Hi, next project: a planar air bearing stage that scans 300 mm wafers. The buyers are toolmakers who have good optics and nothing fast and quiet enough to move a wafer under them. We'd sell about a dozen a year. It's a premium product, so precision and speed come before cost. The whole wafer has to pass the optical axis at 1.5 m/s, in 10 mm swaths, within 15 s, one wafer a minute. Both directions need 1.5 m/s and 1.5 g with 20 kg of chuck on board, and 0.2 µm accuracy after mapping. No more than a fifth of the floor's shake at 10 Hz may get through. If air, water or power fails, or an axis runs away to its end, nothing should be wrecked.

What it must fit: 2.4 x 1.9 m of floor, 1.8 m high, 4.5 t at most. The room is ISO class 5 at 20 ± 1 °C, with 230 V 16 A, 7 bar air, 20 °C water and chuck vacuum. The buyer's tool encloses the stage and has a door switch we must obey. A robot loads from the front, clear of the optics, with the chuck's mounting face 950 to 1200 mm above the floor. Chucks take M6 on a 25 mm grid: nine in the middle, four 100 mm out on the axes, and a vacuum hole 100 mm right and 50 mm back. Some buyers will fit a lift-and-turn module instead, 250 mm across and 60 mm high, with its top at the same level. The optics bolt to a vertical face of ours with 25 M8 screws: five groups 155 mm apart, each with three at 35 mm and, 165 mm higher, two 70 mm apart (84 in the middle group). Their barrel is 150 mm across, its axis 100 mm in front of that face. Leave 150 mm clear between chuck face and whatever spans above.

We have our own mills, lathes, laser, press brake and welding, and the usual suppliers for castings, stone, forgings, extrusions, grinding, coatings, mouldings and electronics.

**Design reasoning**

**What 1.5 m/s across a wafer demands**

At 1.5 g the carriage needs 1.5² / (2 x 14.7) = 77 mm to reach speed. A 300 mm swath with a run-up at both ends takes 453 mm. I choose 500 mm, which leaves 23 mm, or 15 ms, at each end to settle. Thirty swaths then take 30 x 0.435 = 13 s.

Front to back, the wafer must clear the barrel for loading: 150 + 75 = 225 mm in front of the axis. Travel of 500 mm centred on the axis gives 250. So both axes get 500 mm. X scans and Y steps.

**A carriage sunk between two beams**

Both axes float on one flat face. A gantry runs in Y between two guide rails, and the carriage runs in X along the gantry.

The obvious gantry has one beam with the carriage on top. With a beam 112 mm deep whose top is 132 mm above the face, a 60 mm module would end at 192 mm at least, before its floor and pads. I split the beam instead and hang the carriage between the halves. The module's pocket then starts at 92 mm, and the table top is at 152 mm. The payload sits closer to the motors' line of thrust, and the structure above can be lower.

The face is a granite slab, 2000 x 1500 x 275 mm and about 2.3 t. The same solid slab in cast iron would be 0.80 m³ x 7.2 = 5.8 t, over the limit by itself, and it would rust. A granite bridge on two risers carries the optics. Its underside is at 325 mm.

**Films that must not open or close**

Sixteen porous graphite pads carry the axes: on gantry and carriage alike, four lift and four guide. Twelve are 80 mm across. The gantry's guide pads are 110 mm.

At peak thrust the loaded carriage is pitched by an estimated 110 Nm. Its weight alone resists with 471 N x 0.146 m = 69 Nm, so it would lift. Four magnets under the deck pull on steel strips on the beams with 290 N each, which raises this to 238 Nm. They lift the gantry by as much, so eight more magnets over the rails hold the gantry down.

The aluminium gantry grows by about 0.023 mm per kelvin against the granite over the 1310 mm between the rails. That is more than two 10 µm films, so rigid pads on both sides would jam or lose their film within the room's ± 1 °C. The right side is rigid and gives the line. The left side bears on disc springs. The carriage is guided the same way between the beams. Each guide bar hangs on a flexure with a 4 mm neck, so it lies true to its rail when one Y motor leads.

**Thrust without contact**

A ball screw of 20 mm lead would turn at 4500 rpm, and it rubs and needs grease. Iron-core linear motors would pull hard on the films. I use ironless motors, two per axis. The blade is 8.6 mm thick in a 10 mm magnet gap, so it clears by 0.7 mm a side.

X moves about 48 kg: 48 x 14.7 = 706 N, against 1800 N peak. Over a minute with one wafer the mean thrust is 706 x √(6.1/60) = 225 N, against 360 N lasting. Y moves about 158 kg and needs 2320 N of 2700 N. This is why beams and sliders are pocketed. The four motors lose 570 W at their lasting current, and water in the coil bars takes it away with a rise of 2.7 K at 3 l/min.

**Pushing on the stand, not on the stone**

Air springs at 2.5 Hz upright and 2 Hz sideways carry the granite. Steel springs at 2.5 Hz would sag 40 mm and tilt as the gantry moves. Air with height valves levels itself. Each piston of 170 mm carries 7.8 kN at 3.5 bar.

If the Y magnet tracks were fixed to the granite, one start would give 158 x 1.5 = 237 Ns to 3.2 t of floating mass. That is 0.074 m/s, and at 2 Hz a swing of 5.9 mm. A stop a quarter of a second later would double it, and the restraints are at 7 mm. So the tracks slide on their own guides and push through titanium rods on brackets at the rear legs. Two 4.5 mm necks in each rod bend with the granite's sway. X is lighter and pushes on the granite. Two viscous dampers on rubber mounts hold its sway.

**When air or current fails**

A check valve and a 5 l reservoir keep the pads fed. Each bar lost is 5 l of free air, about 5 s at an estimated 56 l/min, and braking takes tenths of a second. Pressure, flow and leak sensors stop the axes. The door switch goes to the safety relay, which has the axes braked before it drops the power.

The buffers are sized for an axis still driven at 2 m/s, with 25 kg on the table to leave a margin. In X that is 106 + 45 = 151 J into 200 J. In Y it is 461 J shared by two of 320 J.

**Making twelve a year**

At this volume patterns and dies don't pay. Beams, sliders and saddles are milled from 6061. The beams are relieved before their guide faces are lapped, so that they stay straight. The stand is welded from square tube. Covers and trays are laser cut and folded. Stone is sawn, drilled and lapped, with stainless inserts bonded in for every thread. Pads are turned, and lapped only after the graphite is bonded in. Coils are cast in epoxy under vacuum.

Isolators, dampers, encoders, drives, valves, buffers, profile guides and switchgear are bought.

**Order of assembly**

Weld, coat and level the stand. Fit trays, cover, drip pan and isolators, then lower the granite. Align rails and track guides. Build the gantry aside and lower it in, then slide the closed Y tracks over their coils. Lower the carriage between the beams and connect the loops. Risers and bridge follow only then, because they would block the crane. The panels come last.

**Against the brief**

- Scan time: met by calculation, 13 s of 15 s. Each 10 mm Y step takes 0.05 s, within the 0.2 s in which X turns. Of the minute, 47 s are left to change wafers. Whether X settles in its 15 ms is to be tested. The coils run above their lasting current during a scan, so their temperature is to be tested.
- Speed and 1.5 g: to be confirmed by weighing, with the interferometer mirrors named below on board. The worst case is Y with the carriage 250 mm off centre, where one motor moves an estimated 86 kg without them with 1350 N, or 1.6 g. At 1.5 g it can move 1350 / 14.7 = 92 kg. The X motors' peak falls off above 1 m/s; that 706 N are left at 1.5 m/s must be worked out from the drive's voltage.
- Accuracy of 0.2 µm: missed once the room warms by a kelvin after mapping. The X scale sits on the gantry, whose middle then moves 0.023 / 2 = 0.0115 mm away from the right rail. Before release, laser interferometers must be added that measure the carriage against the optics in both directions, corrected for the air's pressure and temperature. Their mirrors, as long as the travel, add mass; it is to be checked that they pass under low optics and that hoses and robot stay out of the beams, and the accuracy is then to be tested. Three absolute encoders resolve 1 nm.
- Floor shake at 10 Hz: upright 1 / (4² − 1) = 7 %. Sideways the dampers pass more, an estimated 10 %. To be tested.
- Size: met, 2087 x 1645 x 1606 mm over switches, rods and studs, within 2400 x 1900 x 1800. Mass: met, about 3.8 t estimated, of 4.5 t.
- Chuck face: met, 1072 mm above the floor (950 to 1200), with the given threads and vacuum hole. Clear height: met, 325 - 152 = 173 mm against 150. Module: met, in a pocket 400 x 340 x 60 mm. Optics threads: met. Loading: met with the carriage 200 mm forward and 250 mm to one side, where the wafer clears the barrel by 95 mm. Straight ahead it is missed for low optics: the carriage's cable hood, 300 mm behind the chuck's centre and 80 mm higher than its face, would reach the barrel.
- Supply: 3 kW lasting is met, as 230 V x 16 A = 3.7 kW. A Y move at peak thrust draws about 12 kW for a tenth of a second, so the site needs a slow breaker too, which the buyer has yet to confirm. Air: met, the pads take 5.5 of the 7 bar. Water and vacuum have their ports; whether the water brings 3 l/min at 3 bar must be asked.
- Door switch: met, by two channels into the safety relay.
- Failures: missed for optics that reach lower than 80 mm above the chuck face, because a runaway to the front with the carriage near the middle drives the cable hood into the barrel. Before release, the hood and the hose in front of it must be moved back to start more than 250 + 3 + 50 + 75 = 378 mm behind the chuck's centre, and the X loops behind the hood by as much. This allows for overtravel and buffer stroke and also frees loading straight ahead. Otherwise to be tested. The buffers can take the energy of a runaway axis, but a driven crash loads the guide pads beyond their rating: in X, the buffer's 7.1 kN less the motors' 1.8 kN, or 5.3 kN, falls on two that bear 2050 N each. In Y, an estimated 2.6 kN from the carriage falls on two that bear 1040 N each. The springs' preload comes on top. Larger guide pads or buffers of longer stroke must cure this before release; a longer stroke in Y adds to the 378 mm. Until then the pads must be inspected afterwards. If the mains fail, the braking relays in the drives have to stop the axes, which must be proved too.
- Cleanroom class: to be tested. The axes run without contact, but their hoses and cables roll in loops, and the profile guides under the Y tracks roll on balls.
- Cost: not costed.

The model doesn't have the changes named above yet: it still lacks the interferometers and their mirrors, and its cable hood, the hose in front of it and the X loops still sit too far forward. It also still has the buffers and guide pads with which a driven crash overloads the pads.

Two more weak spots remain. X scanning sways the granite by an estimated 3.7 mm of the 7 mm to its restraints, which is to be measured. The rod necks see an estimated 350 MPa against a fatigue limit of about 500, which needs a life test.

design.py (build123d, millimetres) builds the pieces and their assembly, and ends with product, the parts list, where each made piece names the folder of its shop programs. Its other words: bodies: what moves as one, the first standing still; joins: how the copies of a body hold; joints: a tree, each at 0 in the pose drawn; lifts_off: kept on by its weight, or free to be pulled out; stops: copies that meet at the end of a range; order: each copy with the way it comes from, and how far; show: about six seconds of the product at work; carries: the load of its use; yearly: how many are made in a year; spec: the ratings, loads, sizes and flows of such a product; drives: what moves each axis; tools: tool points with their payload; harnesses: wires and cables with their ends, holds and runs, cut to length. Part 1 of 8:

FILE: design.py
"""Planar XY air bearing wafer stage: granite base and bridge on an isolated stand, split-beam gantry, low carriage."""

import math
from dataclasses import dataclass, replace

from build123d import *


RIGHT, LEFT, REAR, FRONT, UP, DOWN = (1, 0, 0), (-1, 0, 0), (0, 1, 0), (0, -1, 0), (0, 0, 1), (0, 0, -1)
ON_BASE = (Align.CENTER, Align.CENTER, Align.MIN)
HANGING = (Align.CENTER, Align.CENTER, Align.MAX)

# ---------------------------------------------------------------- sizes
# A pair is from, to. Paired pieces are sized on the right and at the rear. H is a height over the granite's face.

# Axes
TRAVEL, OVERTRAVEL = 500, 3
STROKE = TRAVEL / 2 + OVERTRAVEL  # from mid travel to a buffer
CARRIAGE_X, GANTRY_Y, MID_TRAVEL_Y = -80, -260, -65
FILM = 0.01  # air gap of every pad
# Hydraulic buffers: thread, length of the body, stroke, flats and thickness of the lock nut
X_BUFFER = (25, 100, 25, 30, 5)  # at 2 m/s and still driven with peak thrust, the loaded carriage brings 151 J, which gives 7.1 kN
Y_BUFFER = (30, 150, 50, 36, 8)  # the loaded gantry likewise brings 230 J to each of two, which gives 5.4 kN
BUFFER_PITCH, BUFFER_ROD_D = 1.5, 10
X_BUFFER_H, Y_BUFFER_X, Y_BUFFER_H = 116, 633, (121, 84)  # forward and rearward, either side of the mass centre at 105
# Each drive has an inductive limit switch, which meets a steel flag at either end, between the work travel and the buffer
LIMIT, LIMIT_GAP, FLAG_L, FLAG_W, FLAG_T = TRAVEL / 2 + 1.5, 1, 56, 8, 4
Y_LIMIT_L, Y_LIMIT_W, Y_LIMIT_T, Y_LIMIT_EYE, X_LIMIT_D, X_LIMIT_L, X_LIMIT_H = 24, 13, 14, 9, 8, 30, 24

# Stand, about its own middle, which lies behind the granite's toward the bridge
STAND_Y = 70
LEG_X, LEG_Y, LEG, LEG_WALL, LEG_CAP_T = 825, 505, 220, 10, 20
FLOOR_PAD, FLOOR_PAD_T, FLOOR_PAD_EDGE, FLOOR_SOCKET = 256, 16, 3, 4
FOOT, FOOT_Z, FOOT_EDGE = 250, (20, 60), 12
ANCHOR_D, ANCHOR_PITCH, ANCHOR_Z = 12, 120, 14  # threads in a foot's inner edge for the site's seismic bracket
LEVELLING_D, LEVELLING_L, LEVELLING_AF = 30, 250, 24
SLEEVE_D, SLEEVE_WALL, SLEEVE_L = 42, 5, 175  # raises the lock nut to the leg's window
LEG_WINDOW_W, LEG_WINDOW_Z, LEG_WINDOW_R = 140, (220, 300), 20  # behind the side panel: two open spanners go in at once and swing 55 degrees
LEG_VENT_D = 6.6  # through a leg into each side rail: lets the welding gas out, and holds the leg on the mill
FRAME_Z = (100, 526)
TUBE, TUBE_WALL, TUBE_X, TUBE_Y = 100, 6, LEG_X + 40, LEG_Y + 40
CATCH_D, CATCH_H, CATCH_Z = 25, 16, 508  # magnets behind the panels, which hang on them by their top returns
SHEET, PANEL_RETURN, PANEL_SEAM, PANEL_FLANGE = 2, 15, 8, 85
PANEL_X, PANEL_Y = (leg + LEG / 2 + CATCH_H + SHEET for leg in (LEG_X, LEG_Y))
PANEL_Z = (FRAME_Z[0] - SHEET, FRAME_Z[1] - 1)
ISOLATOR_W, ISOLATOR_L, ISOLATOR_H, ISOLATOR_RIM, ISOLATOR_LID_T = 246, 280, 60, 5, 10
PISTON_D, CAN_D, CAN_L = 170, 146, 120  # the small air chamber makes it stiff enough for the gantry's shifting weight
SKIRT_H, SKIRT_PLAY, SKIRT_LIFT, WELD_ROOM = 34, 4, 2, 8  # an isolator's head reaches down over its leg, clear of the rails and their welds
SKIRT_SCREW_PITCH, REST_D, REST_L = 116, 12, 70  # without air the granite sinks onto two rests on each isolator
FLOAT = 6  # over the rests; the fastest full Y move takes 3 of it, and X 0.6
PLUG_D, PLUG_IN, PLUG_GRIP = 4, 10, (6, 14)  # blanks a spare push-in port
DAMPER_D, DAMPER_H, DAMPER_L, DAMPER_WALL, DAMPER_STEM_D, DAMPER_PLAY = 90, 75, 160, 10, 50, 6
MOUNT_D, MOUNT_H, MOUNT_STUD, MOUNT_PITCH = 40, 20, (8, 23), (120, 50)  # rubber mounts under a damper
COVER_X, COVER_Y, COVER_RIM, GAUGE_H = TUBE_X + TUBE / 2, TUBE_Y + TUBE / 2, ISOLATOR_H + ISOLATOR_LID_T, 32
GROMMET_D, GROMMET_SEAT, GROMMET_BORE, GROMMET_LIP = 32, 25, 14, 5
PAN_W, PAN_Y, PAN_RIM, PAN_SEAM = 1280, (72, 470), 15, 0.5  # under the supply manifold and both slots of the granite
RUNNER_T, RUNNER_W, RUNNER_H, RUNNER_PLAY = 3, 50, 40, 1
TRAY_X, TRAY_W, TRAY_L, TRAY_Z = 350, 680, 1140, FRAME_Z[0] + TUBE + RUNNER_T
TRAY_RIM, DRIVE_Y = 24, -300  # the trays stay in place: drives and filters are served from the front, the switchgear from the rear
DUCT_Y, DUCT_L, DUCT_W, DUCT_H, DUCT_SLOTS, DUCT_PITCH = (200, 465), 520, 40, 60, 20, 25
PLATE_X, PLATE_W, PLATE_Z, UNION_HOLE = -80, 620, (130, 490), 16.3  # the connector plate leaves the switchgear open on its right
PLATE_T = 4  # trays and connector plate, which are tapped M3 and M4
SWITCH_HOLE, SWITCH_KEY_W, SWITCH_KEY_H = 22.3, 3.2, 24.1  # IEC 60947-5-1 mounting hole with its keyway

# Granite
FACE_Z, BASE_W, BASE_D, BASE_T, ARRIS = 920, 2000, 1500, 275, 3
CHANNEL_X, CHANNEL_H = (527, 652), -60
SLOT_X, SLOT_Y, SLOT_R = (530, 616), (150, 240), 20  # lines pass down to the stand
BRIDGE_L, BRIDGE_D, BRIDGE_T, BRIDGE_Y, STUD_X, STUD_PITCH = 1940, 230, 325, 150, 860, 100
RISER_H, RISER_FOOT, RISER_KNEE, RISER_STEP, RISER_W, RISER_HEAD = 325, 430, 105, 228, 105, 195
OPTICS_PITCH, OPTICS_STEP, OPTICS_MID_STEP, OPTICS_ROWS, OPTICS_HOLE_Z = 155, 35, 42, (41, 206), 177
FRONT_INSERT_X, FRONT_INSERT_H = (50, 773, 898), (-93, -193)
LIFT_INSERT_Y, LIFT_INSERT_H = 420, -132
LEDGE_INSERT_X, LEDGE_INSERT_Y = 918, (-620, -260, -100)
INSERTS = {6: (14, 22, 14), 8: (20, 28, 17), 12: (26, 38, 25), 16: (32, 50, 35), 30: (65, 80, 62)}  # thread: diameter, length, depth of thread
INSERT_KEYS, INSERT_KEY_W, INSERT_KEY_T = (0.4, 0.7), 3, 1  # grooves for the epoxy, at shares of the length
BOND = 0.1  # epoxy round an insert
RAIL_X, RAIL_H, RAIL_L, RAIL_PITCH = (655, 740), 125, 1430, 195

# Linear motors
POLE, POLES, MAGNET_W, MAGNET_T = 24, 4, 94, 5  # each plate is magnetised with four poles
YOKE_T, SPINE_W, SPINE_T = 8, 14, 20
TRACK_T, TRACK_PITCH = 2 * YOKE_T + SPINE_T, 26
X_TRACK_L, X_TRACK_W, X_TRACK_H, X_TRACK_HOLES = 890, 67, 43, 34
Y_TRACK_L, Y_TRACK_W, Y_TRACK_H, Y_TRACK_HOLES = 1200, 85, 62, 46
Y_TRACK_X, Y_TRACK_Y = 860, -25  # its closed back; its middle
COIL_L, COIL_W, COIL_T, COIL_GAP = 314, 30, 26, 2
BLADE_L, BLADE_T, BLADE_ROOT, BLADE_RIM, SKIN_T = 290, 8.6, 15.5, 2, 0.4
WINDINGS, WINDING_PITCH, WINDING_W, WINDING_T, WINDING_BUILD = 9, 32, 30, BLADE_T - 2 * SKIN_T, 12
WINDING_TOP = BLADE_ROOT - BLADE_RIM  # the end turns reach so far into the coil bar
WATER_Y, WATER_Z, LEAD_Z, COIL_PLUG_L = 9.5, 6, 17, 3  # passages in a coil bar
TAB_X, TAB_H = (BLADE_L / 2 - 8, BLADE_L / 2), 21  # on a blade's root
COIL_HOLES, COIL_HOLE_PITCH, COIL_SIDE_Z = 8, 36, 20
COIL_DOWEL_D, COIL_DOWEL_PRESS, COIL_DOWEL_SLIP = 6, 5.98, 6.03  # reamed in the coil bar and in its hanger
STATOR_X, STATOR_RAIL_W, STATOR_RAIL_H = 820, 42, 15
STATOR_BLOCK_W, STATOR_BLOCK_L, STATOR_BLOCK_H, STATOR_BLOCK_PITCH = 80, 72, 27, 216
REACTION_X, REACTION_L, REACTION_H = (748, 860), 30, 145
BRACKET_X, BRACKET_T, BRACKET_Y, BRACKET_Z, LUG_T = 790, 30, (770, 875), (330, 500), 30
ROD_D, ROD_END, ROD_NECK_D, ROD_NECK, ROD_NECK_R, ROD_FLANK = 12, 20, 4.5, (14, 84), 4, 30  # reaction rod

# Gantry, about its own middle
BEAM_Y, BEAM_H, BEAM_POCKET, BEAM_RIB, BEAM_WALLS, BEAM_FLOOR = (205, 305), (20, 132), 126, 10, (21, 14), 8
SLIDER_X, SLIDER_WALL = (495, 595), 16
DOWEL_D, DOWEL_PRESS, DOWEL_SLIP = 8, 7.98, 8.03  # reamed in the beam and in the slider
GUIDE_X, GUIDE_H, GUIDE_T, GUIDE_BAR_L, GUIDE_BAR_H = (597, 630), 65, 60, 210, (30, 95)
GUIDE_PAD_Y, GUIDE_PAD_H = 70, 57  # close beside the flexure, so that the bar hardly bends
FLEXURE_L, FLEXURE_W, FLEXURE_FLANGE, FLEXURE_NECK = 36, 70, 10, 4
END_PLATE_X, END_PLATE_H, END_PLATE_T, YAW_STOP_X, YAW_STOP_H = (525, 645), (8, 118), 12, 616, 82
LIFT_PAD_X, LIFT_PAD_Y = 472, 340
PAD_BRACKET_X, PAD_BRACKET_H, PAD_BRACKET_D, PAD_SHELF_T = (455, 505), (26, 120), 53, 24
SADDLE_X, SADDLE_H, SADDLE_Y, SADDLE_L, SADDLE_POCKET_T, HANGER_X = (524, 744), (143, 165), -35, 300, 4, 785
COMB_L, COMB_W, COMB_T, COMB_PITCH, COMB_Y = 72, 12, 11, 138, -30  # under the band of hoses
BAND_HOSES, BAND_PITCH, BAND_SEAT_D, BAND_H = 6, 8, 5.8, 9.2
COOLANT_IN_X, COOLANT_OUT_X = (626, 640), (757, 769)
PASSAGE_D, PASSAGE_INSET, PASSAGE_PITCH = 4, 11, 10  # for the coolant, through saddle and hanger
SEAL_BORE, SEAL_CORD, SEAL_SEAT_T = 5, 1.5, 1.15  # O-rings between them
ARM_X, ARM_Y, ARM_H, ARM_T, ARM_GUARD_X = (545, 745), -285, (128, 158), 12, 680
LUG_X, LUG_H, LUG_TOP, LUG_W, LUG_FOOT_T = 535, (70, 110), 143, 38, 20  # behind each slider
DOG_X, DOG_Y, DOG_H = (617, 712), (-10, 50), (113, 140)  # on each guide rail; guide pads pass under it and the saddle over it
STOP_W, STOP_T = 38, 25  # round a Y buffer, and the length of its thread
SHELF_T, BOX_H = 8, (140, 215)
MANIFOLD_X, MANIFOLD_Y, PORT_PITCH = (530, 615), (270, 400), 16
LOOP_PORT_H, FRONT_PORT_H, DOWN_PORT_Y, GLAND_H, GLAND_PITCH = 202, (178, 160), 345, 178, 24
JUNCTION_X, JUNCTION_Y, JUNCTION_WALL, JUNCTION_END, LID_T = (480, 530), (325, 500), 4, 10, 3
CHANNEL_CLAMP_Y, CHANNEL_CLAMP_L, CHANNEL_CLAMP_W, LOOP_LOW_H = 292, 24, 82, (-50, -26)
CHANNEL_FOOT_L, CHANNEL_FOOT_Y, CHANNEL_FOOT_PITCH = 54, (45, 71), 34  # beside the lines; its screws leave sound stone between their inserts
CLAMP_CAP_T, SQUEEZE = 8, 0.3  # a line's clamp is so much narrower than the line
X_LOOP_Y, X_LOOP_H, X_LOOP_D = (420, 440, 460), (28, 128), (4, 4, 6)
FEED_Y, TRAY_TURN_X = 368, 155
TRAY_CLAMP_X, CARRIAGE_CLAMP_X, CLAMP_W, CLAMP_L, CLAMP_PITCH = 175, 100, 16, 76, 62
CLINCH_D, CLINCH_T, CLINCH_HOLE, CLINCH_SHANK = 7.9, 2, 5.4, 0.9  # self-clinching nut M4 under the loop tray

# Air pads and their preload
LARGE_PAD, SMALL_PAD, PAD_PORT_Z = 110, 80, 11  # on a film of 0.005 they bear 2050 N and 1040 N
PAD_T = {LARGE_PAD: 24, SMALL_PAD: 18}
CARBON_T, CARBON_PROUD, CARBON_RIM = 5, 0.5, 3
PLENUM_W, PLENUM_T, PLENUM_PITCH = 4, 1, 12  # ring grooves behind a porous face
BALL_D, BALL_SUNK, STEM_D, STEM_PITCH, LONG_STEM, SHORT_STEM = 16, 1, 12, 1, 85, 44
STEM_NECK_D, STEM_NECK_R, STEM_THREAD_Z, STEM_SLOT = 10, 2, 11, (2, 2)
SEAT_D = 17  # the ball stands clear of this hole's wall, and bears on a ring in its 118 degree cone
RETAINER_D, RETAINER_T, STEM_NUT_AF, STEM_NUT_T, COLLAR_D, COLLAR_T = 36, 4, 24, 14, 28, 4
YAW_STOP_D, YAW_STOP_T, YAW_PIN_D, YAW_PIN_L = 10, 12, 8, 10
BALL_PLAY, YAW_PLAY = 0.15, 1  # round a ball in its retainer and a yaw stop in its guide bar
# Channel magnets, each of which pulls with 290 N over its gap. Four under the deck press the carriage down and lift the gantry by as much;
# four under each saddle hold the gantry on the granite, so that its lift pads bear 400 to 710 N wherever the carriage stands
PRELOAD_L, PRELOAD_T, PRELOAD_WALL, PRELOAD_GAP, DECK_MAGNET_PITCH, SADDLE_MAGNET_PITCH = 60, 6, 2, 0.5, 240, 72
SADDLE_SAG, HANGER_HOLE = 0.2, 7  # the magnets draw a saddle down so far; its hanger is then set in wide holes to centre the blade
# One side of each guide is rigid and the other sprung, which takes up heat and errors of parallelism. From the ball's centre
PLUNGER_D, PLUNGER_PLAY, PLUNGER_COLLAR, PLUNGER_THREAD = 8, 0.04, (10, 13), (34, 48)
PLUNGER_GIVE = 0.3  # to its stop on one side and to its nut on the other
SPRING_D, SPRING_BORE, SPRING_DISCS, SPRING_ROOM_D = 20, 10.2, 5, 20.5
GANTRY_SPRING, CARRIAGE_SPRING = (1.1, 7.75, 6.6), (0.8, 6.75, 5.4)  # DIN 2093 A and B: a disc's thickness, free and fitted length; 1070 N and 540 N
STRIP_Y, STRIP_W, STRIP_T, STRIP_L = 215, 18, 3, 860
HEAD_L, HEAD_W, HEAD_T, HEAD_GAP, SCALE_W, SCALE_T, SCALE_L = 36, 17, 17, 1, 8, 0.2, 620  # encoders

# Carriage, about its own middle
DECK_H, DECK_X, DECK_Y, DECK_END_X, DECK_SIDE_Y = (138, 152), 225, 338, 160, 170
TUB_H, TUB_R, TUB_Y, EAR_X, EAR_T = (78, 138), 212, 180, 200, 28
POCKET_R, POCKET_Y, POCKET_H = 200, 170, 92
TABLE, TABLE_CORNER, TABLE_EDGE, TABLE_GRID = 265, 18, 2, 25
TIE_W, TIE_Y, TIE_T, TIE_SINK = 55, (116, 188), 3, 6
SIDE_PAD_X, SIDE_PAD_H = 175, 92
CARRIAGE_PAD_X, CARRIAGE_PAD_Y = 146, 114
X_SCALE_H = 38  # under the side pads' track
HOSE_WAY = (192, 118)  # through the deck
HOOD_X, HOOD_Y, HOOD_H, HOOD_SLOPE, HOOD_END_T = 132, (300, 402), (158, 232), 28, 14
HOOD_PORT_Y, HOOD_PORT_H, HOOD_PLUG_L = (318, 332, 346, 360, 374, 388), 186, 5  # the last is the inlet, on the left only

# Boards, with the middles of their sockets
BOARD_T, BOARD_LIFT = 1.6, 8
MOTOR_BOARD, MOTOR_BOARD_HOLES, UTILITY_BOARD, UTILITY_BOARD_HOLES = (38, 100), (30, 59), (90, 66), (80, 56)
MOTOR_BOARD_SOCKETS = {"J1": (0, 38), "J2": (0, 21), "J3": (0, 4), "J4": (0, -44), "J5": (-1.25, -35), "J6": (-6, -12), "J7": (6, -12), "J8": (-3.5, -20.8)}
UTILITY_BOARD_SOCKETS = {f"J{k + 1}": (12 * k - 30, 14) for k in range(6)} | {"J7": (7.9, -16), "J8": (4, 27), "J9": (26, 27)}

# Standard parts. Thread: pitch, clearance hole, cap head, counterbore, hexagon key
METRIC = {3: (0.5, 3.4, 5.5, 6.5, 2.5), 4: (0.7, 4.5, 7, 8, 3), 5: (0.8, 5.5, 8.5, 10, 4), 6: (1, 6.6, 10, 11, 5),
          8: (1.25, 9, 13, 15, 6), 10: (1.5, 11, 16, 18, 8), 12: (1.75, 13.5, 18, 20, 10), 16: (2, 18, 24, 28, 14), 30: (3.5, 33, 45, 48, 22)}
POINT, LEAD_IN = 0.5 / math.tan(math.radians(59)), 1  # a 118 degree drill's point, in diameters; chamfer of turned ends
SEAT_DEPTH = BALL_SUNK + math.hypot(BALL_D / 2, POINT * BALL_D) - POINT * SEAT_D  # of a ball seat's wall
FITTINGS = {4: (5, 4, 9, 15), 6: (5, 4, 11, 18), 8: (10, 7, 14, 20)}  # tube: thread, its length, body, its length
TIE_SLOT, TIE_HOLE_D, TIE_SPAN, TIE_INSET, TIE_PITCH = (4, 8), 4.5, 10, 8, 115  # a cable tie passes slots in a sheet or holes in a wall
TIE_BASE, TIE_BASE_H = 20, 5  # in the stand it passes a bonded base, so that the cover stays shut
LUG_THICK, LOCK_WASHER_T, BEAM_WASHER_T = 1, 0.5, 0.8  # ring lug, and toothed washers that bite through a coat
EARTH_STUD_L, EARTH_POST_L, EARTH_POST_HOLE = 12, 30, 12  # a post reaches from each X track through its beam's wall


# ---------------------------------------------------------------- places and features

def mid(pair):
    return (pair[0] + pair[1]) / 2


def span(pair):
    return pair[1] - pair[0]


def about(size, middle=0):
    return middle - size / 2, middle + size / 2


def row(count, pitch, middle=0):
    return [middle + (k - (count - 1) / 2) * pitch for k in range(count)]


def facing(point, way, y_way=None):
    """A place whose z points along way."""
    y_way = y_way or (REAR if way[2] else UP)
    return Plane(point, x_dir=Vector(y_way).cross(Vector(way)), z_dir=way).location


def grid(xs, ys, zs, way, y_way=None):
    return [facing((x, y, z), way, y_way) for x in xs for y in ys for z in zs]


def on(frames, places):
    """Each of the places in each of the frames."""
    frames, places = ([v] if isinstance(v, Location) else v for v in (frames, places))
    return [frame * place for frame in frames for place in places]


def on_left(place):
    plane = Plane(place)
    origin, y_way, way = ((-v.X, v.Y, v.Z) for v in (plane.origin, plane.y_dir, plane.z_dir))
    return facing(origin, way, y_way)


def both_sides(*places):
    return [*places, *map(on_left, places)]


def both_ends(*places):
    return [*places, *on(Rot(0, 0, 180), places)]


def within(place):
    """Lets the piece that stands at this place be built from its module's sizes."""
    return Locations(place.inverse())


def block(x, y, z, radius=0, along=Axis.Z, mode=Mode.ADD):
    solid = Solid.make_box(span(x), span(y), span(z), Plane((x[0], y[0], z[0])))
    add(solid.fillet(radius, solid.edges().filter_by(along)) if radius else solid, mode=mode)


def pocket(x, y, z, radius=0, along=Axis.Z):
    block(x, y, z, radius, along, Mode.SUBTRACT)


def boss(places, d, height):
    with Locations(*places):
        Cylinder(d / 2, height, align=ON_BASE)


def bore(places, d, depth):
    with Locations(*places):
        Cylinder(d / 2, depth, align=HANGING, mode=Mode.SUBTRACT)


def drill(places, d, depth):
    """A blind hole that ends in the drill's point."""
    section = Face(Wire.make_polygon([(0, 0, 0), (d / 2, 0, 0), (d / 2, 0, -depth), (0, 0, -depth - POINT * d)]))
    with Locations(*places):
        add(Solid.revolve(section, 360, Axis.Z), mode=Mode.SUBTRACT)


def core(d, pitch=None):
    """The tapping drill."""
    return math.ceil(round(10 * (d - (pitch or METRIC[d][0])), 3)) / 10


def run_on(d, depth):
    return depth + math.ceil(2 * METRIC[d][0])


def tap(places, d, depth, drilled=None, pitch=None):
    """A blind thread, with the core drill run on past it."""
    bore(places, d, depth)
    drill(places, core(d, pitch), drilled or run_on(d, depth))


def port(places, tube, depth):
    """The thread for a push-in fitting, M5 or M10 x 1, and the passage behind it."""
    if tube == 8:
        tap(places, 10, 9, 12, 1)
        drill(places, 5, depth)
    else:
        tap(places, 5, 6, depth)


def tie_holes(places, depth):
    """At each place a bundle lies along y."""
    bore(on(places, grid(about(TIE_SPAN), [0], [0], UP)), TIE_HOLE_D, depth)


def edge_tie_holes(places, depth):
    """Each place lies on an edge, with y outward; the tie goes through one hole and round the edge."""
    bore(on(places, Pos(0, -TIE_INSET)), TIE_HOLE_D, depth)


def tie_slots(places):
    with Locations(*places), GridLocations(TIE_SPAN, 1, 2, 1):
        pocket(*map(about, TIE_SLOT), (-SHEET, 0), 1)


def hexagon(flats, z, mode=Mode.ADD):
    with BuildSketch(Plane.XY.offset(z[0]), mode=Mode.PRIVATE) as outline:
        RegularPolygon(flats / 2, 6, major_radius=False)
    extrude(outline.sketch, span(z), mode=mode)


def fold(edge, outward, length, leg, t=SHEET):
    """A flange folded toward +z at an edge of a sheet that lies on z = 0; the inner radius is one thickness."""
    with BuildSketch(Plane.YZ.offset(-length / 2), mode=Mode.PRIVATE) as section:
        with Locations((-2 * t, 2 * t)):
            Circle(2 * t)
            Circle(t, mode=Mode.SUBTRACT)
        Rectangle(2 * t, 2 * t, align=(Align.MAX, Align.MIN), mode=Mode.INTERSECT)
        with Locations((0, 2 * t)):
            Rectangle(t, leg - 2 * t, align=(Align.MAX, Align.MIN))
    with Locations(facing((*edge, 0), UP, outward)):
        add(Solid.extrude(section.sketch.face(), (length, 0, 0)))


@dataclass
class Screws:
    """One screwed joint. Places lie in the joint's face and point to the heads; grip is what lies under a head."""
    d: int
    length: int
    grip: float
    places: list
    standard: str = "ISO4762"

    def clear(self, frames=Location(), sunk=0):
        """The holes in the piece under the heads."""
        bore(on(frames, self.seats), METRIC[self.d][1], self.grip)
        if sunk:
            bore(on(on(frames, self.seats), Pos(0, 0, sunk)), METRIC[self.d][3], sunk)

    def countersink(self):
        """The holes under heads to ISO 10642."""
        with Locations(*self.seats):
            CounterSinkHole(METRIC[self.d][1] / 2, 1.12 * self.d, counter_sink_angle=90)

    def thread(self, frames=Location(), through=0):
        """The holes in the piece that takes the threads."""
        if through:
            bore(on(frames, self.places), self.d, through)
        else:
            tap(on(frames, self.places), self.d, math.ceil(self.length - self.grip + 1.5 * METRIC[self.d][0]))

    @property
    def seats(self):
        return on(self.places, Pos(0, 0, self.grip))


# The modules
STAND, GRANITE = Pos(0, STAND_Y, 0), Pos(0, 0, FACE_Z)
GANTRY = GRANITE * Pos(0, GANTRY_Y, 0)
CARRIAGE = GANTRY * Pos(CARRIAGE_X, 0, 0)

# In the stand
CORNERS = both_sides(*[facing((LEG_X, s * LEG_Y, 0), UP, (0, -s, 0)) for s in (-1, 1)])
FOOT_HOLES = grid(about(150), about(150), [0], UP)
TUBE_LEVELS = (FRAME_Z[0] + TUBE / 2, FRAME_Z[1] - TUBE / 2)
LEG_VENTS_Z = [z - FOOT_Z[1] for z in TUBE_LEVELS]
FRONT_RAILS_AT, REAR_RAILS_AT = ([Pos(0, y, z) for z in TUBE_LEVELS] for y in (-TUBE_Y, TUBE_Y))
SIDE_RAILS_AT = [facing((TUBE_X, 0, z), UP, RIGHT) for z in TUBE_LEVELS]
CROSS_RAIL_AT = Pos(0, mid(SLOT_Y) - STAND_Y, TUBE_LEVELS[1])
FRONT_PANEL_AT = facing((0, -PANEL_Y, mid(PANEL_Z)), REAR)
REAR_PANEL_AT = facing((0, PANEL_Y, mid(PANEL_Z)), FRONT)
SIDE_PANEL_AT = facing((PANEL_X, 0, mid(PANEL_Z)), LEFT)
AIR_TRAY_AT, DRIVE_TRAY_AT = Pos(-TRAY_X, 0, TRAY_Z), Pos(TRAY_X, 0, TRAY_Z)
RUNNERS_AT = both_sides(*[facing((x, 0, TRAY_Z - RUNNER_T + RUNNER_H / 2), way)
                          for x, way in zip(about(TRAY_W + 2 * (RUNNER_PLAY + RUNNER_T), TRAY_X), (RIGHT, LEFT))])
PLATE_AT = facing((PLATE_X, TUBE_Y + TUBE / 2, mid(PLATE_Z)), REAR)
UNION_X, SOCKET_X, SWITCH_X, FAN_X, PLATE_ROW = (150, 240), 50, -50, -200, 45
UNIONS_AT = on(PLATE_AT, grid(UNION_X[:1], [PLATE_ROW], [PLATE_T], UP) + grid(UNION_X, [-PLATE_ROW], [PLATE_T], UP))  # air; vacuum, drain
DATA_SOCKET_AT, INTERLOCK_SOCKET_AT = on(PLATE_AT, [Pos(SOCKET_X, y, PLATE_T) for y in (PLATE_ROW, -PLATE_ROW)])
STOP_BUTTON_AT = PLATE_AT * Pos(SWITCH_X, PLATE_ROW, PLATE_T)
INLET_AT, FAN_AT = PLATE_AT * Pos(-115, -PLATE_ROW, PLATE_T), PLATE_AT * Pos(FAN_X, 0, 0)
UNIT_Z = TRAY_Z + PLATE_T
DRIVES_AT, DRIVE_H, SOCKET_PITCH = [Pos(x, DRIVE_Y, UNIT_Z) for x in row(3, 110, 285)], 150, 42
DRIVE_SOCKETS = grid([-8], row(4, SOCKET_PITCH), [DRIVE_H + 6], UP)  # motor, feedback, bus, supply
CONTROLLER_AT, CONTROLLER_H, MAINS_FILTER_AT, FILTER_H = Pos(540, DRIVE_Y, UNIT_Z), 120, Pos(222, 45, UNIT_Z), 50
DIN_RAIL_AT, DIN_RAIL_L = Pos(400, 340, UNIT_Z), 480
BREAKER_AT, *CONTACTORS_AT, SAFETY_RELAY_AT, SUPPLY_AT, STOP_TERMINALS_AT, TERMINALS_AT = on(
    DIN_RAIL_AT, [Pos(x, 0, 0) for x in (-138, -93, -43, -4, 37, 82, 150)])
DUCTS_AT = [Pos(330, y, UNIT_Z) for y in DUCT_Y]
UTILITY_BOARD_AT = facing((90, 60, UNIT_Z + BOARD_LIFT), UP, LEFT)
EARTH_STUDS_AT = [Pos(40, 470, UNIT_Z), Pos(598, 262, UNIT_Z), PLATE_AT * facing((-285, -PLATE_ROW, 0), DOWN)]
# Earth points on the frame: from the terminal strip, to the cover, to the four panels and to both Y tracks
PANEL_BONDS = both_ends(facing((500, TUBE_Y, FRAME_Z[1] - TUBE), DOWN, RIGHT), facing((TUBE_X, 0, FRAME_Z[1] - TUBE), DOWN, FRONT))
TRACK_BOND = facing((680, TUBE_Y + TUBE / 2, TUBE_LEVELS[1]), REAR)
FRAME_BONDS = [*grid((560, 380), [TUBE_Y - TUBE / 2], [TUBE_LEVELS[1]], FRONT), *PANEL_BONDS, *both_sides(TRACK_BOND)]
SHEET_STUDS_AT = [*both_ends(facing((640, PANEL_Y - SHEET, 380), FRONT, DOWN), facing((PANEL_X - SHEET, -140, 380), LEFT, DOWN)),
                  facing((470, 440, FRAME_Z[1]), DOWN, LEFT)]
AIR_UNIT_AT, RESERVOIR_AT = Pos(-150, -230, UNIT_Z), Pos(-400, -230, UNIT_Z)
RESERVOIR_FEET_AT = RESERVOIR_AT * Rot(0, 0, 90)
AIR_UNIT_PORTS = [facing((0, 95, 175), REAR), facing((0, -95, 175), FRONT)]
RESERVOIR_PORTS = grid([0], (-70, 70), [175], UP)
FLOW_SWITCH_PORTS = [facing((0, -20, 40), UP, LEFT), facing((0, 20, 40), UP)]  # toward the chiller and the manifold
COVER_AT, COVER_Z = Pos(0, 0, FRAME_Z[1]), FRAME_Z[1] + SHEET
PAN_AT, PAN_Z = Pos(0, mid(PAN_Y), COVER_Z), COVER_Z + SHEET
DRAIN_AT, LEAK_SENSOR_AT = Pos(-520, 440, PAN_Z), Pos(-120, 320, PAN_Z)
# All coolant stays above the cover: the chiller's hoses come in under the granite's rear edge, to valve and flow switch in the drip pan
COOLANT_UNITS_AT = COOLANT_VALVE_AT, FLOW_SWITCH_AT = grid((-400, -220), [436], [PAN_Z], UP, RIGHT)
DAMPER_AT = Pos(TUBE_X - MOUNT_PITCH[0] / 2, CROSS_RAIL_AT.position.Y, COVER_Z + MOUNT_H)  # over the cross rail's end
REGULATOR_AT = facing((0, SHEET - COVER_Y, FRAME_Z[1] + GAUGE_H), FRONT)
HEIGHT_VALVES_AT = [facing((x, s * (TUBE_Y + 20), COVER_Z), UP, (s, 0, 0)) for x, s in ((640, -1), (-640, -1), (0, 1))]
SUPPLY_MANIFOLD_AT, SUPPLY_LANES = Pos(0, 400, PAN_Z), row(5, 18)  # a hand reaches it from the rear
SUPPLY_STUDS = [Pos(-22, -27), Pos(20, 47)]
SUPPLY_SIDE_PORTS = both_sides(*grid([40], SUPPLY_LANES, [20], RIGHT))
SUPPLY_INLETS = [facing((0, -55, 20), FRONT),  # air; coolant in and out, vacuum
                 *[facing((x, SUPPLY_LANES[lane], 40), UP, LEFT) for x, lane in ((12, 3), (-12, 4), (26, 1))]]
SUPPLY_VALVE_PORTS = [*both_sides(facing((18, -55, 20), FRONT)), facing((24, SUPPLY_LANES[2], 40), UP)]
PRESSURE_SWITCH_AT, PRESSURE_SWITCH_H = Pos(-22, SUPPLY_LANES[2], 40), 34
CABLE_GROMMET_AT, AIR_GROMMET_AT = on(COVER_AT, [Pos(mid(SLOT_X), 50), Pos(-45, -430)])
STOP_GROMMET_AT, SWITCH_GROMMET_AT = on(COVER_AT, grid(about(40, 700), [-130], [0], UP))
SENSOR_GROMMET_AT = COVER_AT * Pos(-260, 16)  # outside the pan, over the air tray
# Hoses are tied on the cover and in the pan, cables under the cover and on the trays
AIR_TIES_AT = [*grid([0], row(3, 150, -200), [COVER_Z], UP), Pos(0, 190, PAN_Z)]
VALVE_TIES_AT = [Pos(35, 190, PAN_Z), *grid(row(3, 170, 340), [-20], [COVER_Z], UP, RIGHT), *grid([625], row(3, -160, -280), [COVER_Z], UP)]
ISOLATOR_TIES_AT = [*grid(row(3, 200, 330), [500], [COVER_Z], UP, RIGHT), Pos(668, 390, COVER_Z)]
LOOP_TIES_AT = [facing((x, y, PAN_Z), UP, way) for x, y, way in ((200, 372, (4, -1, 0)), (340, 350, RIGHT), (480, 325, (2, -1, 0)))]
CABLE_TIES_AT = ([facing((455, -190, FRAME_Z[1]), DOWN, (1, 4, 0))],  # to the right slot, and to the left one
                 [facing((x, y, FRAME_Z[1]), DOWN, (-5, 3, 0)) for x, y in zip(row(4, -150, -160), row(4, 90, -145))])
HOST_TIES_AT, HOST_RAIL_TIE_AT = grid(row(3, 200, 240), [350], [FRAME_Z[1]], DOWN, RIGHT), CROSS_RAIL_AT * facing((600, 0, -TUBE / 2), DOWN)
LANE_TIES_AT = [grid([x], (70, -110), [UNIT_Z], UP) for x in (*row(3, 110, 277), *about(30, 532))]  # from the front duct to drives and controller
FAN_TIES_AT = grid([40], row(3, -TIE_PITCH, 280), [UNIT_Z], UP)
SWITCH_TIES_AT = grid([668], row(3, 145, 170), [UNIT_Z], UP) + [Pos(640, 70, UNIT_Z)] + on(DUCTS_AT, facing((DUCT_L / 2 + 12, 0, 0), UP, LEFT))
SENSOR_TIES_AT = grid([SENSOR_GROMMET_AT.position.X], [210], [PAN_Z], UP) + grid([-130], [50], [UNIT_Z], UP, RIGHT)
DRIVE_TRAY_TIES_AT = FAN_TIES_AT + SWITCH_TIES_AT + sum(LANE_TIES_AT, [])
STAND_TIES_AT = (both_sides(*VALVE_TIES_AT, *ISOLATOR_TIES_AT, *LOOP_TIES_AT) + AIR_TIES_AT + sum(CABLE_TIES_AT, HOST_TIES_AT)
                 + SENSOR_TIES_AT + DRIVE_TRAY_TIES_AT + [HOST_RAIL_TIE_AT])
BRACKET_TIES_AT = grid([BRACKET_X - BRACKET_T / 2], [745], (810, 640), LEFT)

ISOLATOR_PORTS = grid(about(160), [ISOLATOR_L - ISOLATOR_W / 2 + 12], [22], REAR)
ISOLATORS_AT = both_sides(*[facing((LEG_X - SKIRT_PLAY / 2, s * (LEG_Y - SKIRT_PLAY / 2), FRAME_Z[1]), UP, (0, -s, 0)) for s in (-1, 1)])
LEG_TOP, SKIRT_T = FRAME_Z[1] + SKIRT_H, (ISOLATOR_W - LEG - SKIRT_PLAY) / 2
LEG_CAPS_AT = on(CORNERS, Pos(0, 0, LEG_TOP))
ISOLATOR_SCREWS = Screws(6, 25, SKIRT_T, [*grid(about(SKIRT_SCREW_PITCH, LEG_X), [-LEG_Y - LEG / 2], [LEG_TOP - LEG_CAP_T / 2], FRONT),
                                          facing((LEG_X + LEG / 2, -LEG_Y, LEG_TOP - LEG_CAP_T / 2), RIGHT)], "ISO7380")
RESTS = grid(about(SKIRT_SCREW_PITCH), [REST_D - ISOLATOR_W / 2], [ISOLATOR_H + ISOLATOR_LID_T], UP)
REST_OUT = FACE_Z - BASE_T - FLOAT - FRAME_Z[1] - ISOLATOR_H - ISOLATOR_LID_T
CATCHES_AT = [facing((x * LEG / 2, y * LEG / 2, CATCH_Z), (x, y, 0)) for x, y, _ in (RIGHT, FRONT, LEFT)]
LONG_PANEL_SCREWS = Screws(5, 10, SHEET, grid(row(3, 560), [TUBE_Y + 20], [FRAME_Z[0]], DOWN), "ISO7380")
SIDE_PANEL_SCREWS = Screws(5, 10, SHEET, grid([TUBE_X + 20], about(560), [FRAME_Z[0]], DOWN), "ISO7380")
TRAY_SCREWS = Screws(5, 16, PLATE_T + RUNNER_T, grid(about(610), about(2 * TUBE_Y), [-RUNNER_T], UP), "ISO7380")
PAN_SCREWS = Screws(5, 12, 2 * SHEET, grid(about(600), [CROSS_RAIL_AT.position.Y], [FRAME_Z[1]], UP), "ISO7380")
DAMPER_HOLES = grid(*map(about, MOUNT_PITCH), [DAMPER_WALL], UP)
MOUNT_STUDS = Screws(*MOUNT_STUD, SHEET, grid(*map(about, MOUNT_PITCH), [-MOUNT_H - SHEET], UP))
RIM_SCREWS = Screws(5, 10, SHEET, [facing((TUBE_Y + 20 + SHEET - COVER_Y, 0, GAUGE_H - SHEET), LEFT)], "ISO7380")  # into a height valve
PLATE_SCREWS = Screws(5, 12, PLATE_T, grid(about(580), about(span(TUBE_LEVELS)), [0], UP), "ISO7380")
UNIT_SCREWS = Screws(4, 8, 3, grid([0], about(210), [0], UP))
SMALL_UNIT_SCREWS = Screws(4, 8, 3, grid([0], about(84), [0], UP))
VALVE_SCREWS = Screws(4, 10, SMALL_UNIT_SCREWS.grip + SHEET, on(SMALL_UNIT_SCREWS.places, Pos(0, 0, -SHEET)))
COVER_SCREWS = Screws(5, 10, SHEET, grid(about(2 * TUBE_X), about(560), [FRAME_Z[1]], UP), "ISO7380")
REGULATOR_SCREWS = Screws(5, 8, SHEET, grid(about(84), [0], [0], UP), "ISO7380")
DIN_SCREWS = Screws(4, 6, 1, grid(about(450), [0], [0], UP), "ISO7380")
TIE_MOUNT_SCREWS = Screws(4, 10, 3, [Location()], "ISO7380")
EARTH_SCREWS = Screws(5, 10, LUG_THICK + LOCK_WASHER_T, FRAME_BONDS)
MOTOR_BOARD_SCREWS, UTILITY_BOARD_SCREWS = (Screws(3, 6, BOARD_T, grid(about(x), about(y), [0], UP)) for x, y in (MOTOR_BOARD_HOLES, UTILITY_BOARD_HOLES))
FAN_SCREWS = Screws(4, 12, PLATE_T, grid(about(105), about(105), [0], UP), "ISO7380")
BRACKET_SCREWS = Screws(10, 35, 24, grid([BRACKET_X], [LEG_Y + LEG / 2], about(130, mid(BRACKET_Z)), REAR))
TRAY_SPACERS_AT = on(UTILITY_BOARD_AT * Pos(0, 0, -BOARD_LIFT), UTILITY_BOARD_SCREWS.places)
BRACKET_AT = Pos(BRACKET_X, LEG_Y + LEG / 2, mid(BRACKET_Z))

# On the granite
RISER_AT, BRIDGE_AT = facing((BRIDGE_L / 2, BRIDGE_Y, 0), UP, LEFT), Pos(0, BRIDGE_Y, RISER_H)
STUDS_AT = grid([STUD_X], about(STUD_PITCH, BRIDGE_Y), [RISER_H], UP)
RAIL_AT, STATOR_AT = Pos(mid(RAIL_X), 0, 0), facing((STATOR_X, Y_TRACK_Y, 0), UP, LEFT)
STATOR_BLOCKS = [Pos(x, 0, 0) for x in row(6, STATOR_BLOCK_PITCH)]
STATOR_BLOCK_HOLES = grid(about(40), row(3, 35), [STATOR_BLOCK_H], UP)
Y_TRACK_AT = facing((Y_TRACK_X, Y_TRACK_Y, Y_TRACK_H), UP, LEFT)
Y_TRACK_END, THRUST_H = Y_TRACK_Y + Y_TRACK_L / 2, Y_TRACK_H + TRACK_T / 2
REACTION_AT, ROD_AT = Pos(STATOR_X, Y_TRACK_END, STATOR_BLOCK_H), facing((BRACKET_X, Y_TRACK_END + REACTION_L, THRUST_H), REAR)
ROD_FREE = BRACKET_Y[1] - LUG_T - Y_TRACK_END - REACTION_L
ROD_L = ROD_FREE + LUG_T + ROD_END
DOGS_AT = [Pos(s * mid(RAIL_X), mid(DOG_Y), RAIL_H) * Rot(0, 0, turn) for s, turn in ((1, 0), (-1, 180))]
LUG_Y = about(STOP_T, DOG_Y[1] - (MID_TRAVEL_Y - STROKE) + Y_BUFFER[2] + STOP_T / 2)  # on the gantry: the head of a stop lug
STOPS_AT = [facing((s * mid(RAIL_X), RAIL_L / 2, Y_BUFFER_H[1]), REAR, (0, 0, s)) for s in (1, -1)]
STOP_NUT_AT = facing((Y_BUFFER_X, RAIL_L / 2 + STOP_T, Y_BUFFER_H[1]), REAR, RIGHT)
STOP_BUFFER_AT = facing((Y_BUFFER_X, MID_TRAVEL_Y + STROKE + LUG_Y[1] + Y_BUFFER[2], Y_BUFFER_H[1]), FRONT)
DAMPER_STEM_AT = facing((DAMPER_AT.position.X, STAND_Y + DAMPER_AT.position.Y, -BASE_T), DOWN)
STOP_STATION_AT, MAIN_SWITCH_AT = grid([BASE_W / 2], (-320, -200), [LIFT_INSERT_H], RIGHT)  # 790 over the floor
CHANNEL_CLAMP_AT = facing((mid(MANIFOLD_X), CHANNEL_CLAMP_Y, CHANNEL_H), UP, RIGHT)
Y_SCALE_X = mid(RAIL_X) + 15.5  # between the rail's screws and the saddle's magnets
Y_FLAGS_AT = grid([Y_BUFFER_X + LUG_W / 2 + Y_LIMIT_EYE], about(2 * LIMIT + FLAG_L, MID_TRAVEL_Y + mid(LUG_Y)), [RAIL_H], UP, RIGHT)

RISER_SCREWS = Screws(16, 300, 268, grid([(BRIDGE_L - RISER_W) / 2], about(150, BRIDGE_Y), [0], UP))
RAIL_SCREWS = Screws(12, 130, 108, grid([mid(RAIL_X)], row(8, RAIL_PITCH), [0], UP))
STATOR_RAIL_SCREWS = Screws(6, 20, 8, grid(row(7, RAIL_PITCH), [0], [0], UP))
STATOR_BLOCK_SCREWS = Screws(6, 35, 27, on(STATOR_BLOCKS, STATOR_BLOCK_HOLES[1::3]))  # in each block's two middle holes
X_TRACK_ROW, Y_TRACK_ROW = (grid(row(count, TRACK_PITCH), [SPINE_W / 2], [0], UP) for count in (X_TRACK_HOLES, Y_TRACK_HOLES))
# Short screws close a track, and the magnets prise each with up to 2.3 kN; long ones mount it. In Y some holes stay empty
X_TRACK_CLOSING, Y_TRACK_CLOSING = (Screws(4, 30, 23.5, on(places, Pos(0, 0, YOKE_T))) for places in (X_TRACK_ROW[::2], Y_TRACK_ROW[::3]))
X_TRACK_FIXING, Y_TRACK_PATTERN = (Screws(4, 40, 31.5, places) for places in (X_TRACK_ROW[1::2], Y_TRACK_ROW[1::3] + Y_TRACK_ROW[2::3]))
Y_TRACK_FIXING = replace(Y_TRACK_PATTERN, places=Y_TRACK_ROW[1:Y_TRACK_HOLES // 2:6] + Y_TRACK_ROW[-2:Y_TRACK_HOLES // 2:-6])
SPINE_BONDS = grid(about((Y_TRACK_HOLES - 2) * TRACK_PITCH), [0], [TRACK_T / 2], FRONT, RIGHT)  # in a Y track's back, which serves either side
Y_TRACK_EARTH = Screws(4, 8, EARTH_SCREWS.grip, on(Y_TRACK_AT, SPINE_BONDS[1]))
REACTION_SCREWS = Screws(8, 35, 21, grid(about(40, STATOR_X - 5), [Y_TRACK_END], [44], REAR))
STOP_SCREWS = Screws(10, 45, STOP_T, grid(about(44), [0], [0], UP))
DOG_SCREWS = Screws(10, 25, 5, grid([0], about(36), [0], UP))
SWITCH_BOX_SCREWS = Screws(6, 12, 3, grid([0], about(124), [0], UP))
HOSE_LEVEL, CABLE_LEVEL = (h - CHANNEL_H for h in LOOP_LOW_H)
CHANNEL_CLAMP_SCREWS = Screws(6, 20, HOSE_LEVEL, grid(about(CHANNEL_FOOT_PITCH), [mid(CHANNEL_FOOT_Y)], [0], UP))
CHANNEL_CAP_SCREWS = Screws(4, 40, span(LOOP_LOW_H) + CLAMP_CAP_T, grid([0], about(PORT_PITCH), [HOSE_LEVEL], UP))

BASE_INSERTS = {
    6: both_sides(*on(STATOR_AT, STATOR_RAIL_SCREWS.places), *on(CHANNEL_CLAMP_AT, CHANNEL_CLAMP_SCREWS.places))
       + on([STOP_STATION_AT, MAIN_SWITCH_AT], SWITCH_BOX_SCREWS.places),
    8: both_sides(*grid([LEDGE_INSERT_X], LEDGE_INSERT_Y, [0], UP)),
    12: both_sides(*grid(FRONT_INSERT_X, [-BASE_D / 2], FRONT_INSERT_H, FRONT), *RAIL_SCREWS.places),
    16: both_sides(*RISER_SCREWS.places),
    30: both_sides(*grid([BASE_W / 2], about(2 * LIFT_INSERT_Y), [LIFT_INSERT_H], RIGHT), DAMPER_STEM_AT),
}
OPTICS_INSERTS = [place for x in row(5, OPTICS_PITCH)
                  for xs, z in zip((row(3, OPTICS_STEP, x), about(2 * (OPTICS_STEP if x else OPTICS_MID_STEP), x)), OPTICS_ROWS)
                  for place in grid(xs, [-BRIDGE_D / 2], [z], FRONT)]

# On the gantry
BEAM_AT, SLIDER_AT = Pos(0, mid(BEAM_Y), BEAM_H[0]), Pos(mid(SLIDER_X), 0, BEAM_H[0])
X_TRACK_AT = facing((0, BEAM_Y[1], X_TRACK_H), REAR)
X_FLAGS_AT = grid(about(2 * LIMIT + FLAG_L), [-BEAM_Y[0]], [X_LIMIT_H], REAR)
GUIDE_AT, FLEXURE_AT = facing((GUIDE_X[0], 0, GUIDE_H), RIGHT), facing((GUIDE_X[0] - FLEXURE_L, 0, GUIDE_H), RIGHT)
GUIDE_PADS_AT = [facing((RAIL_X[0] - FILM, s * GUIDE_PAD_Y, GUIDE_PAD_H), LEFT, way) for s, way in ((-1, (0, -4, 1)), (1, REAR))]
BALL_AT = {d: Pos(0, 0, t - BALL_SUNK) for d, t in PAD_T.items()}  # in a pad
GUIDE_BALLS_AT, GUIDE_STEM_HOLES = on(GUIDE_PADS_AT, BALL_AT[LARGE_PAD]), grid([GUIDE_X[0]], about(2 * GUIDE_PAD_Y), [GUIDE_PAD_H], LEFT)
END_PLATE_AT = facing((mid(END_PLATE_X), -BEAM_Y[1] - END_PLATE_T / 2, mid(END_PLATE_H)), RIGHT)
YAW_STOP_AT = facing((YAW_STOP_X, -BEAM_Y[1] - END_PLATE_T, YAW_STOP_H), FRONT)
PAD_BRACKETS_AT = [facing((LIFT_PAD_X, s * BEAM_Y[1], mid(PAD_BRACKET_H)), (0, s, 0), RIGHT) for s in (-1, 1)]

LIFT_PADS_AT = [facing((sx * LIFT_PAD_X, sy * LIFT_PAD_Y, FILM), UP, way)
                for sx, sy, way in ((1, -1, (1, -2, 0)), (1, 1, RIGHT), (-1, -1, (1, 1, 0)), (-1, 1, LEFT))]
SADDLE_AT = Pos(SADDLE_X[0], SADDLE_Y, BEAM_H[1])
HANGER_AT = facing((SADDLE_X[1], SADDLE_Y, SADDLE_H[1]), RIGHT)
Y_COIL_X = Y_TRACK_X - Y_TRACK_W - COIL_GAP
Y_COILS_AT = [facing((Y_COIL_X, SADDLE_Y, THRUST_H), LEFT, DOWN), facing((-Y_COIL_X, SADDLE_Y, THRUST_H), RIGHT, UP)]
COIL_PORTS = grid([-COIL_L / 2], about(2 * WATER_Y), [WATER_Z], LEFT)
COIL_PLUG_AT, COIL_LEAD_AT = facing((COIL_L / 2 - 5, COIL_W / 2, WATER_Z), REAR), facing((COIL_L / 2, 0, LEAD_Z), RIGHT)
HEAD_LEADS_AT = [facing((s * HEAD_L / 2, 0, -HEAD_T / 2), (s, 0, 0)) for s in (-1, 1)]
SADDLE_RIB_X, SADDLE_RIB_H = (718, 738), RAIL_H + PRELOAD_GAP + SADDLE_SAG + PRELOAD_T
SADDLE_MAGNETS_AT = grid([mid(SADDLE_RIB_X)], row(4, SADDLE_MAGNET_PITCH, SADDLE_Y), [SADDLE_RIB_H], DOWN, RIGHT)
Y_HEAD_AT = facing((Y_SCALE_X, ARM_Y, RAIL_H + HEAD_GAP + HEAD_T), UP, RIGHT)
SADDLE_FRONT = SADDLE_Y - SADDLE_L / 2
PASSAGES_H = about(PASSAGE_PITCH, mid(SADDLE_H))
COOLANT_INLETS, COOLANT_OUTLETS = ([facing((x, SADDLE_FRONT, h), FRONT) for x, h in zip(xs, PASSAGES_H)] for xs in (COOLANT_IN_X, COOLANT_OUT_X))
COOLANT_SEALS_AT = grid([SADDLE_X[1]], [SADDLE_FRONT + PASSAGE_INSET], PASSAGES_H, LEFT)
LUG_AT, LUG_BUFFER_AT = Pos(Y_BUFFER_X, BEAM_Y[1], LUG_H[0]), facing((Y_BUFFER_X, LUG_Y[0], Y_BUFFER_H[0]), FRONT)
LUG_NUT_AT = facing((Y_BUFFER_X, LUG_Y[1], Y_BUFFER_H[0]), REAR, RIGHT)
Y_LIMIT_AT = facing((Y_BUFFER_X + LUG_W / 2, mid(LUG_Y), RAIL_H + FLAG_T + LIMIT_GAP), RIGHT)
Y_LIMIT_LEAD, LIMIT_GLAND_AT = facing((0, Y_LIMIT_W, Y_LIMIT_T / 2), REAR), facing((602, MANIFOLD_Y[1], 159), REAR)
X_BUFFER_AT, X_BUFFER_NUT_AT = grid((TUB_R + STROKE + X_BUFFER[2], SLIDER_X[0]), [0], [X_BUFFER_H], LEFT)
SHELF_AT = Pos(MANIFOLD_X[0], JUNCTION_Y[0], BEAM_H[1])
MANIFOLD_AT, JUNCTION_AT = Pos(mid(MANIFOLD_X), mid(MANIFOLD_Y), BOX_H[0]), Pos(mid(JUNCTION_X), mid(JUNCTION_Y), BOX_H[0])
# The five circuits of a side manifold, from the inside outward: lift air, chuck vacuum (right) or carriage air (left), guide air, coolant in and out
CIRCUITS_X, GLANDS_X = row(5, PORT_PITCH, mid(MANIFOLD_X)), row(3, GLAND_PITCH, mid(MANIFOLD_X))
LOOP_PORTS = grid(CIRCUITS_X, [MANIFOLD_Y[1]], [LOOP_PORT_H], REAR)
UPPER_PORTS, LOWER_PORTS = (grid(CIRCUITS_X, [MANIFOLD_Y[0]], [h], FRONT) for h in FRONT_PORT_H)
DOWN_PORTS = grid(CIRCUITS_X, [DOWN_PORT_Y], [BOX_H[0]], DOWN)
# The tube at each upper, lower and downward outlet, on the right and then on the left; 0 is a plug
OUTLET_TUBES = (6, 0, 6, 6, 6,  6, 0, 6, 0, 0,  6, 4, 0, 4, 0,
                0, 0, 6, 6, 6,  0, 0, 6, 0, 0,  6, 4, 0, 0, 4)
OUTLETS = {tube: [place for place, its in zip(both_sides(*UPPER_PORTS, *LOWER_PORTS, *DOWN_PORTS), OUTLET_TUBES) if its == tube] for tube in (0, 4, 6)}
GLANDS_AT = grid(GLANDS_X, [MANIFOLD_Y[1]], [GLAND_H], REAR)
BOX_GLANDS_AT = [*grid(about(20, mid(JUNCTION_X)), [JUNCTION_Y[0]], [165], FRONT), facing((mid(JUNCTION_X), 370, BOX_H[0]), DOWN)]  # read head, Y coil, X loop
WIRE_ROOM_Y, WIRE_ROOM_H, WIRE_ROOM_R = (356, 392), (149, 193), 9
BOX_BOARD_AT = JUNCTION_AT * Pos(0, 23, JUNCTION_WALL + BOARD_LIFT)
LOOP_TRAY_AT = Pos(0, BEAM_Y[1], BEAM_H[0])
TRAY_CLAMP_AT, TRAY_CLAMP_T = Pos(TRAY_CLAMP_X, X_LOOP_Y[1], BEAM_H[0] + SHEET), X_LOOP_H[0] - BEAM_H[0] - SHEET
TRAY_TIES_AT = grid(row(3, -130, 298), [FEED_Y], [BEAM_H[0] + SHEET], UP, RIGHT)
TRAY_TURNS_AT = [Pos(TRAY_TURN_X - (y - FEED_Y) / 2, mid((FEED_Y, y)), BEAM_H[0] + SHEET) for y in X_LOOP_Y]
COMBS_AT, BAND_LANES = grid([SADDLE_X[0] + COMB_L / 2], row(3, -COMB_PITCH, COMB_Y), [SADDLE_H[1]], UP), row(BAND_HOSES, BAND_PITCH)
SLIDER_TIE_AT, LEAD_TIE_AT = Pos(SLIDER_X[0] + 26, -276, BEAM_H[1]), facing((SLIDER_X[1] - 19, 207, BEAM_H[1]), UP, LEFT)
GUIDE_TIES_AT = grid([mid(GUIDE_X)], (-225, -140, -45, 95), [GUIDE_BAR_H[1]], UP)
LEAD_TIES_AT = grid(about(-60, 680), [SADDLE_FRONT + SADDLE_L], [SADDLE_H[1]], UP, REAR)
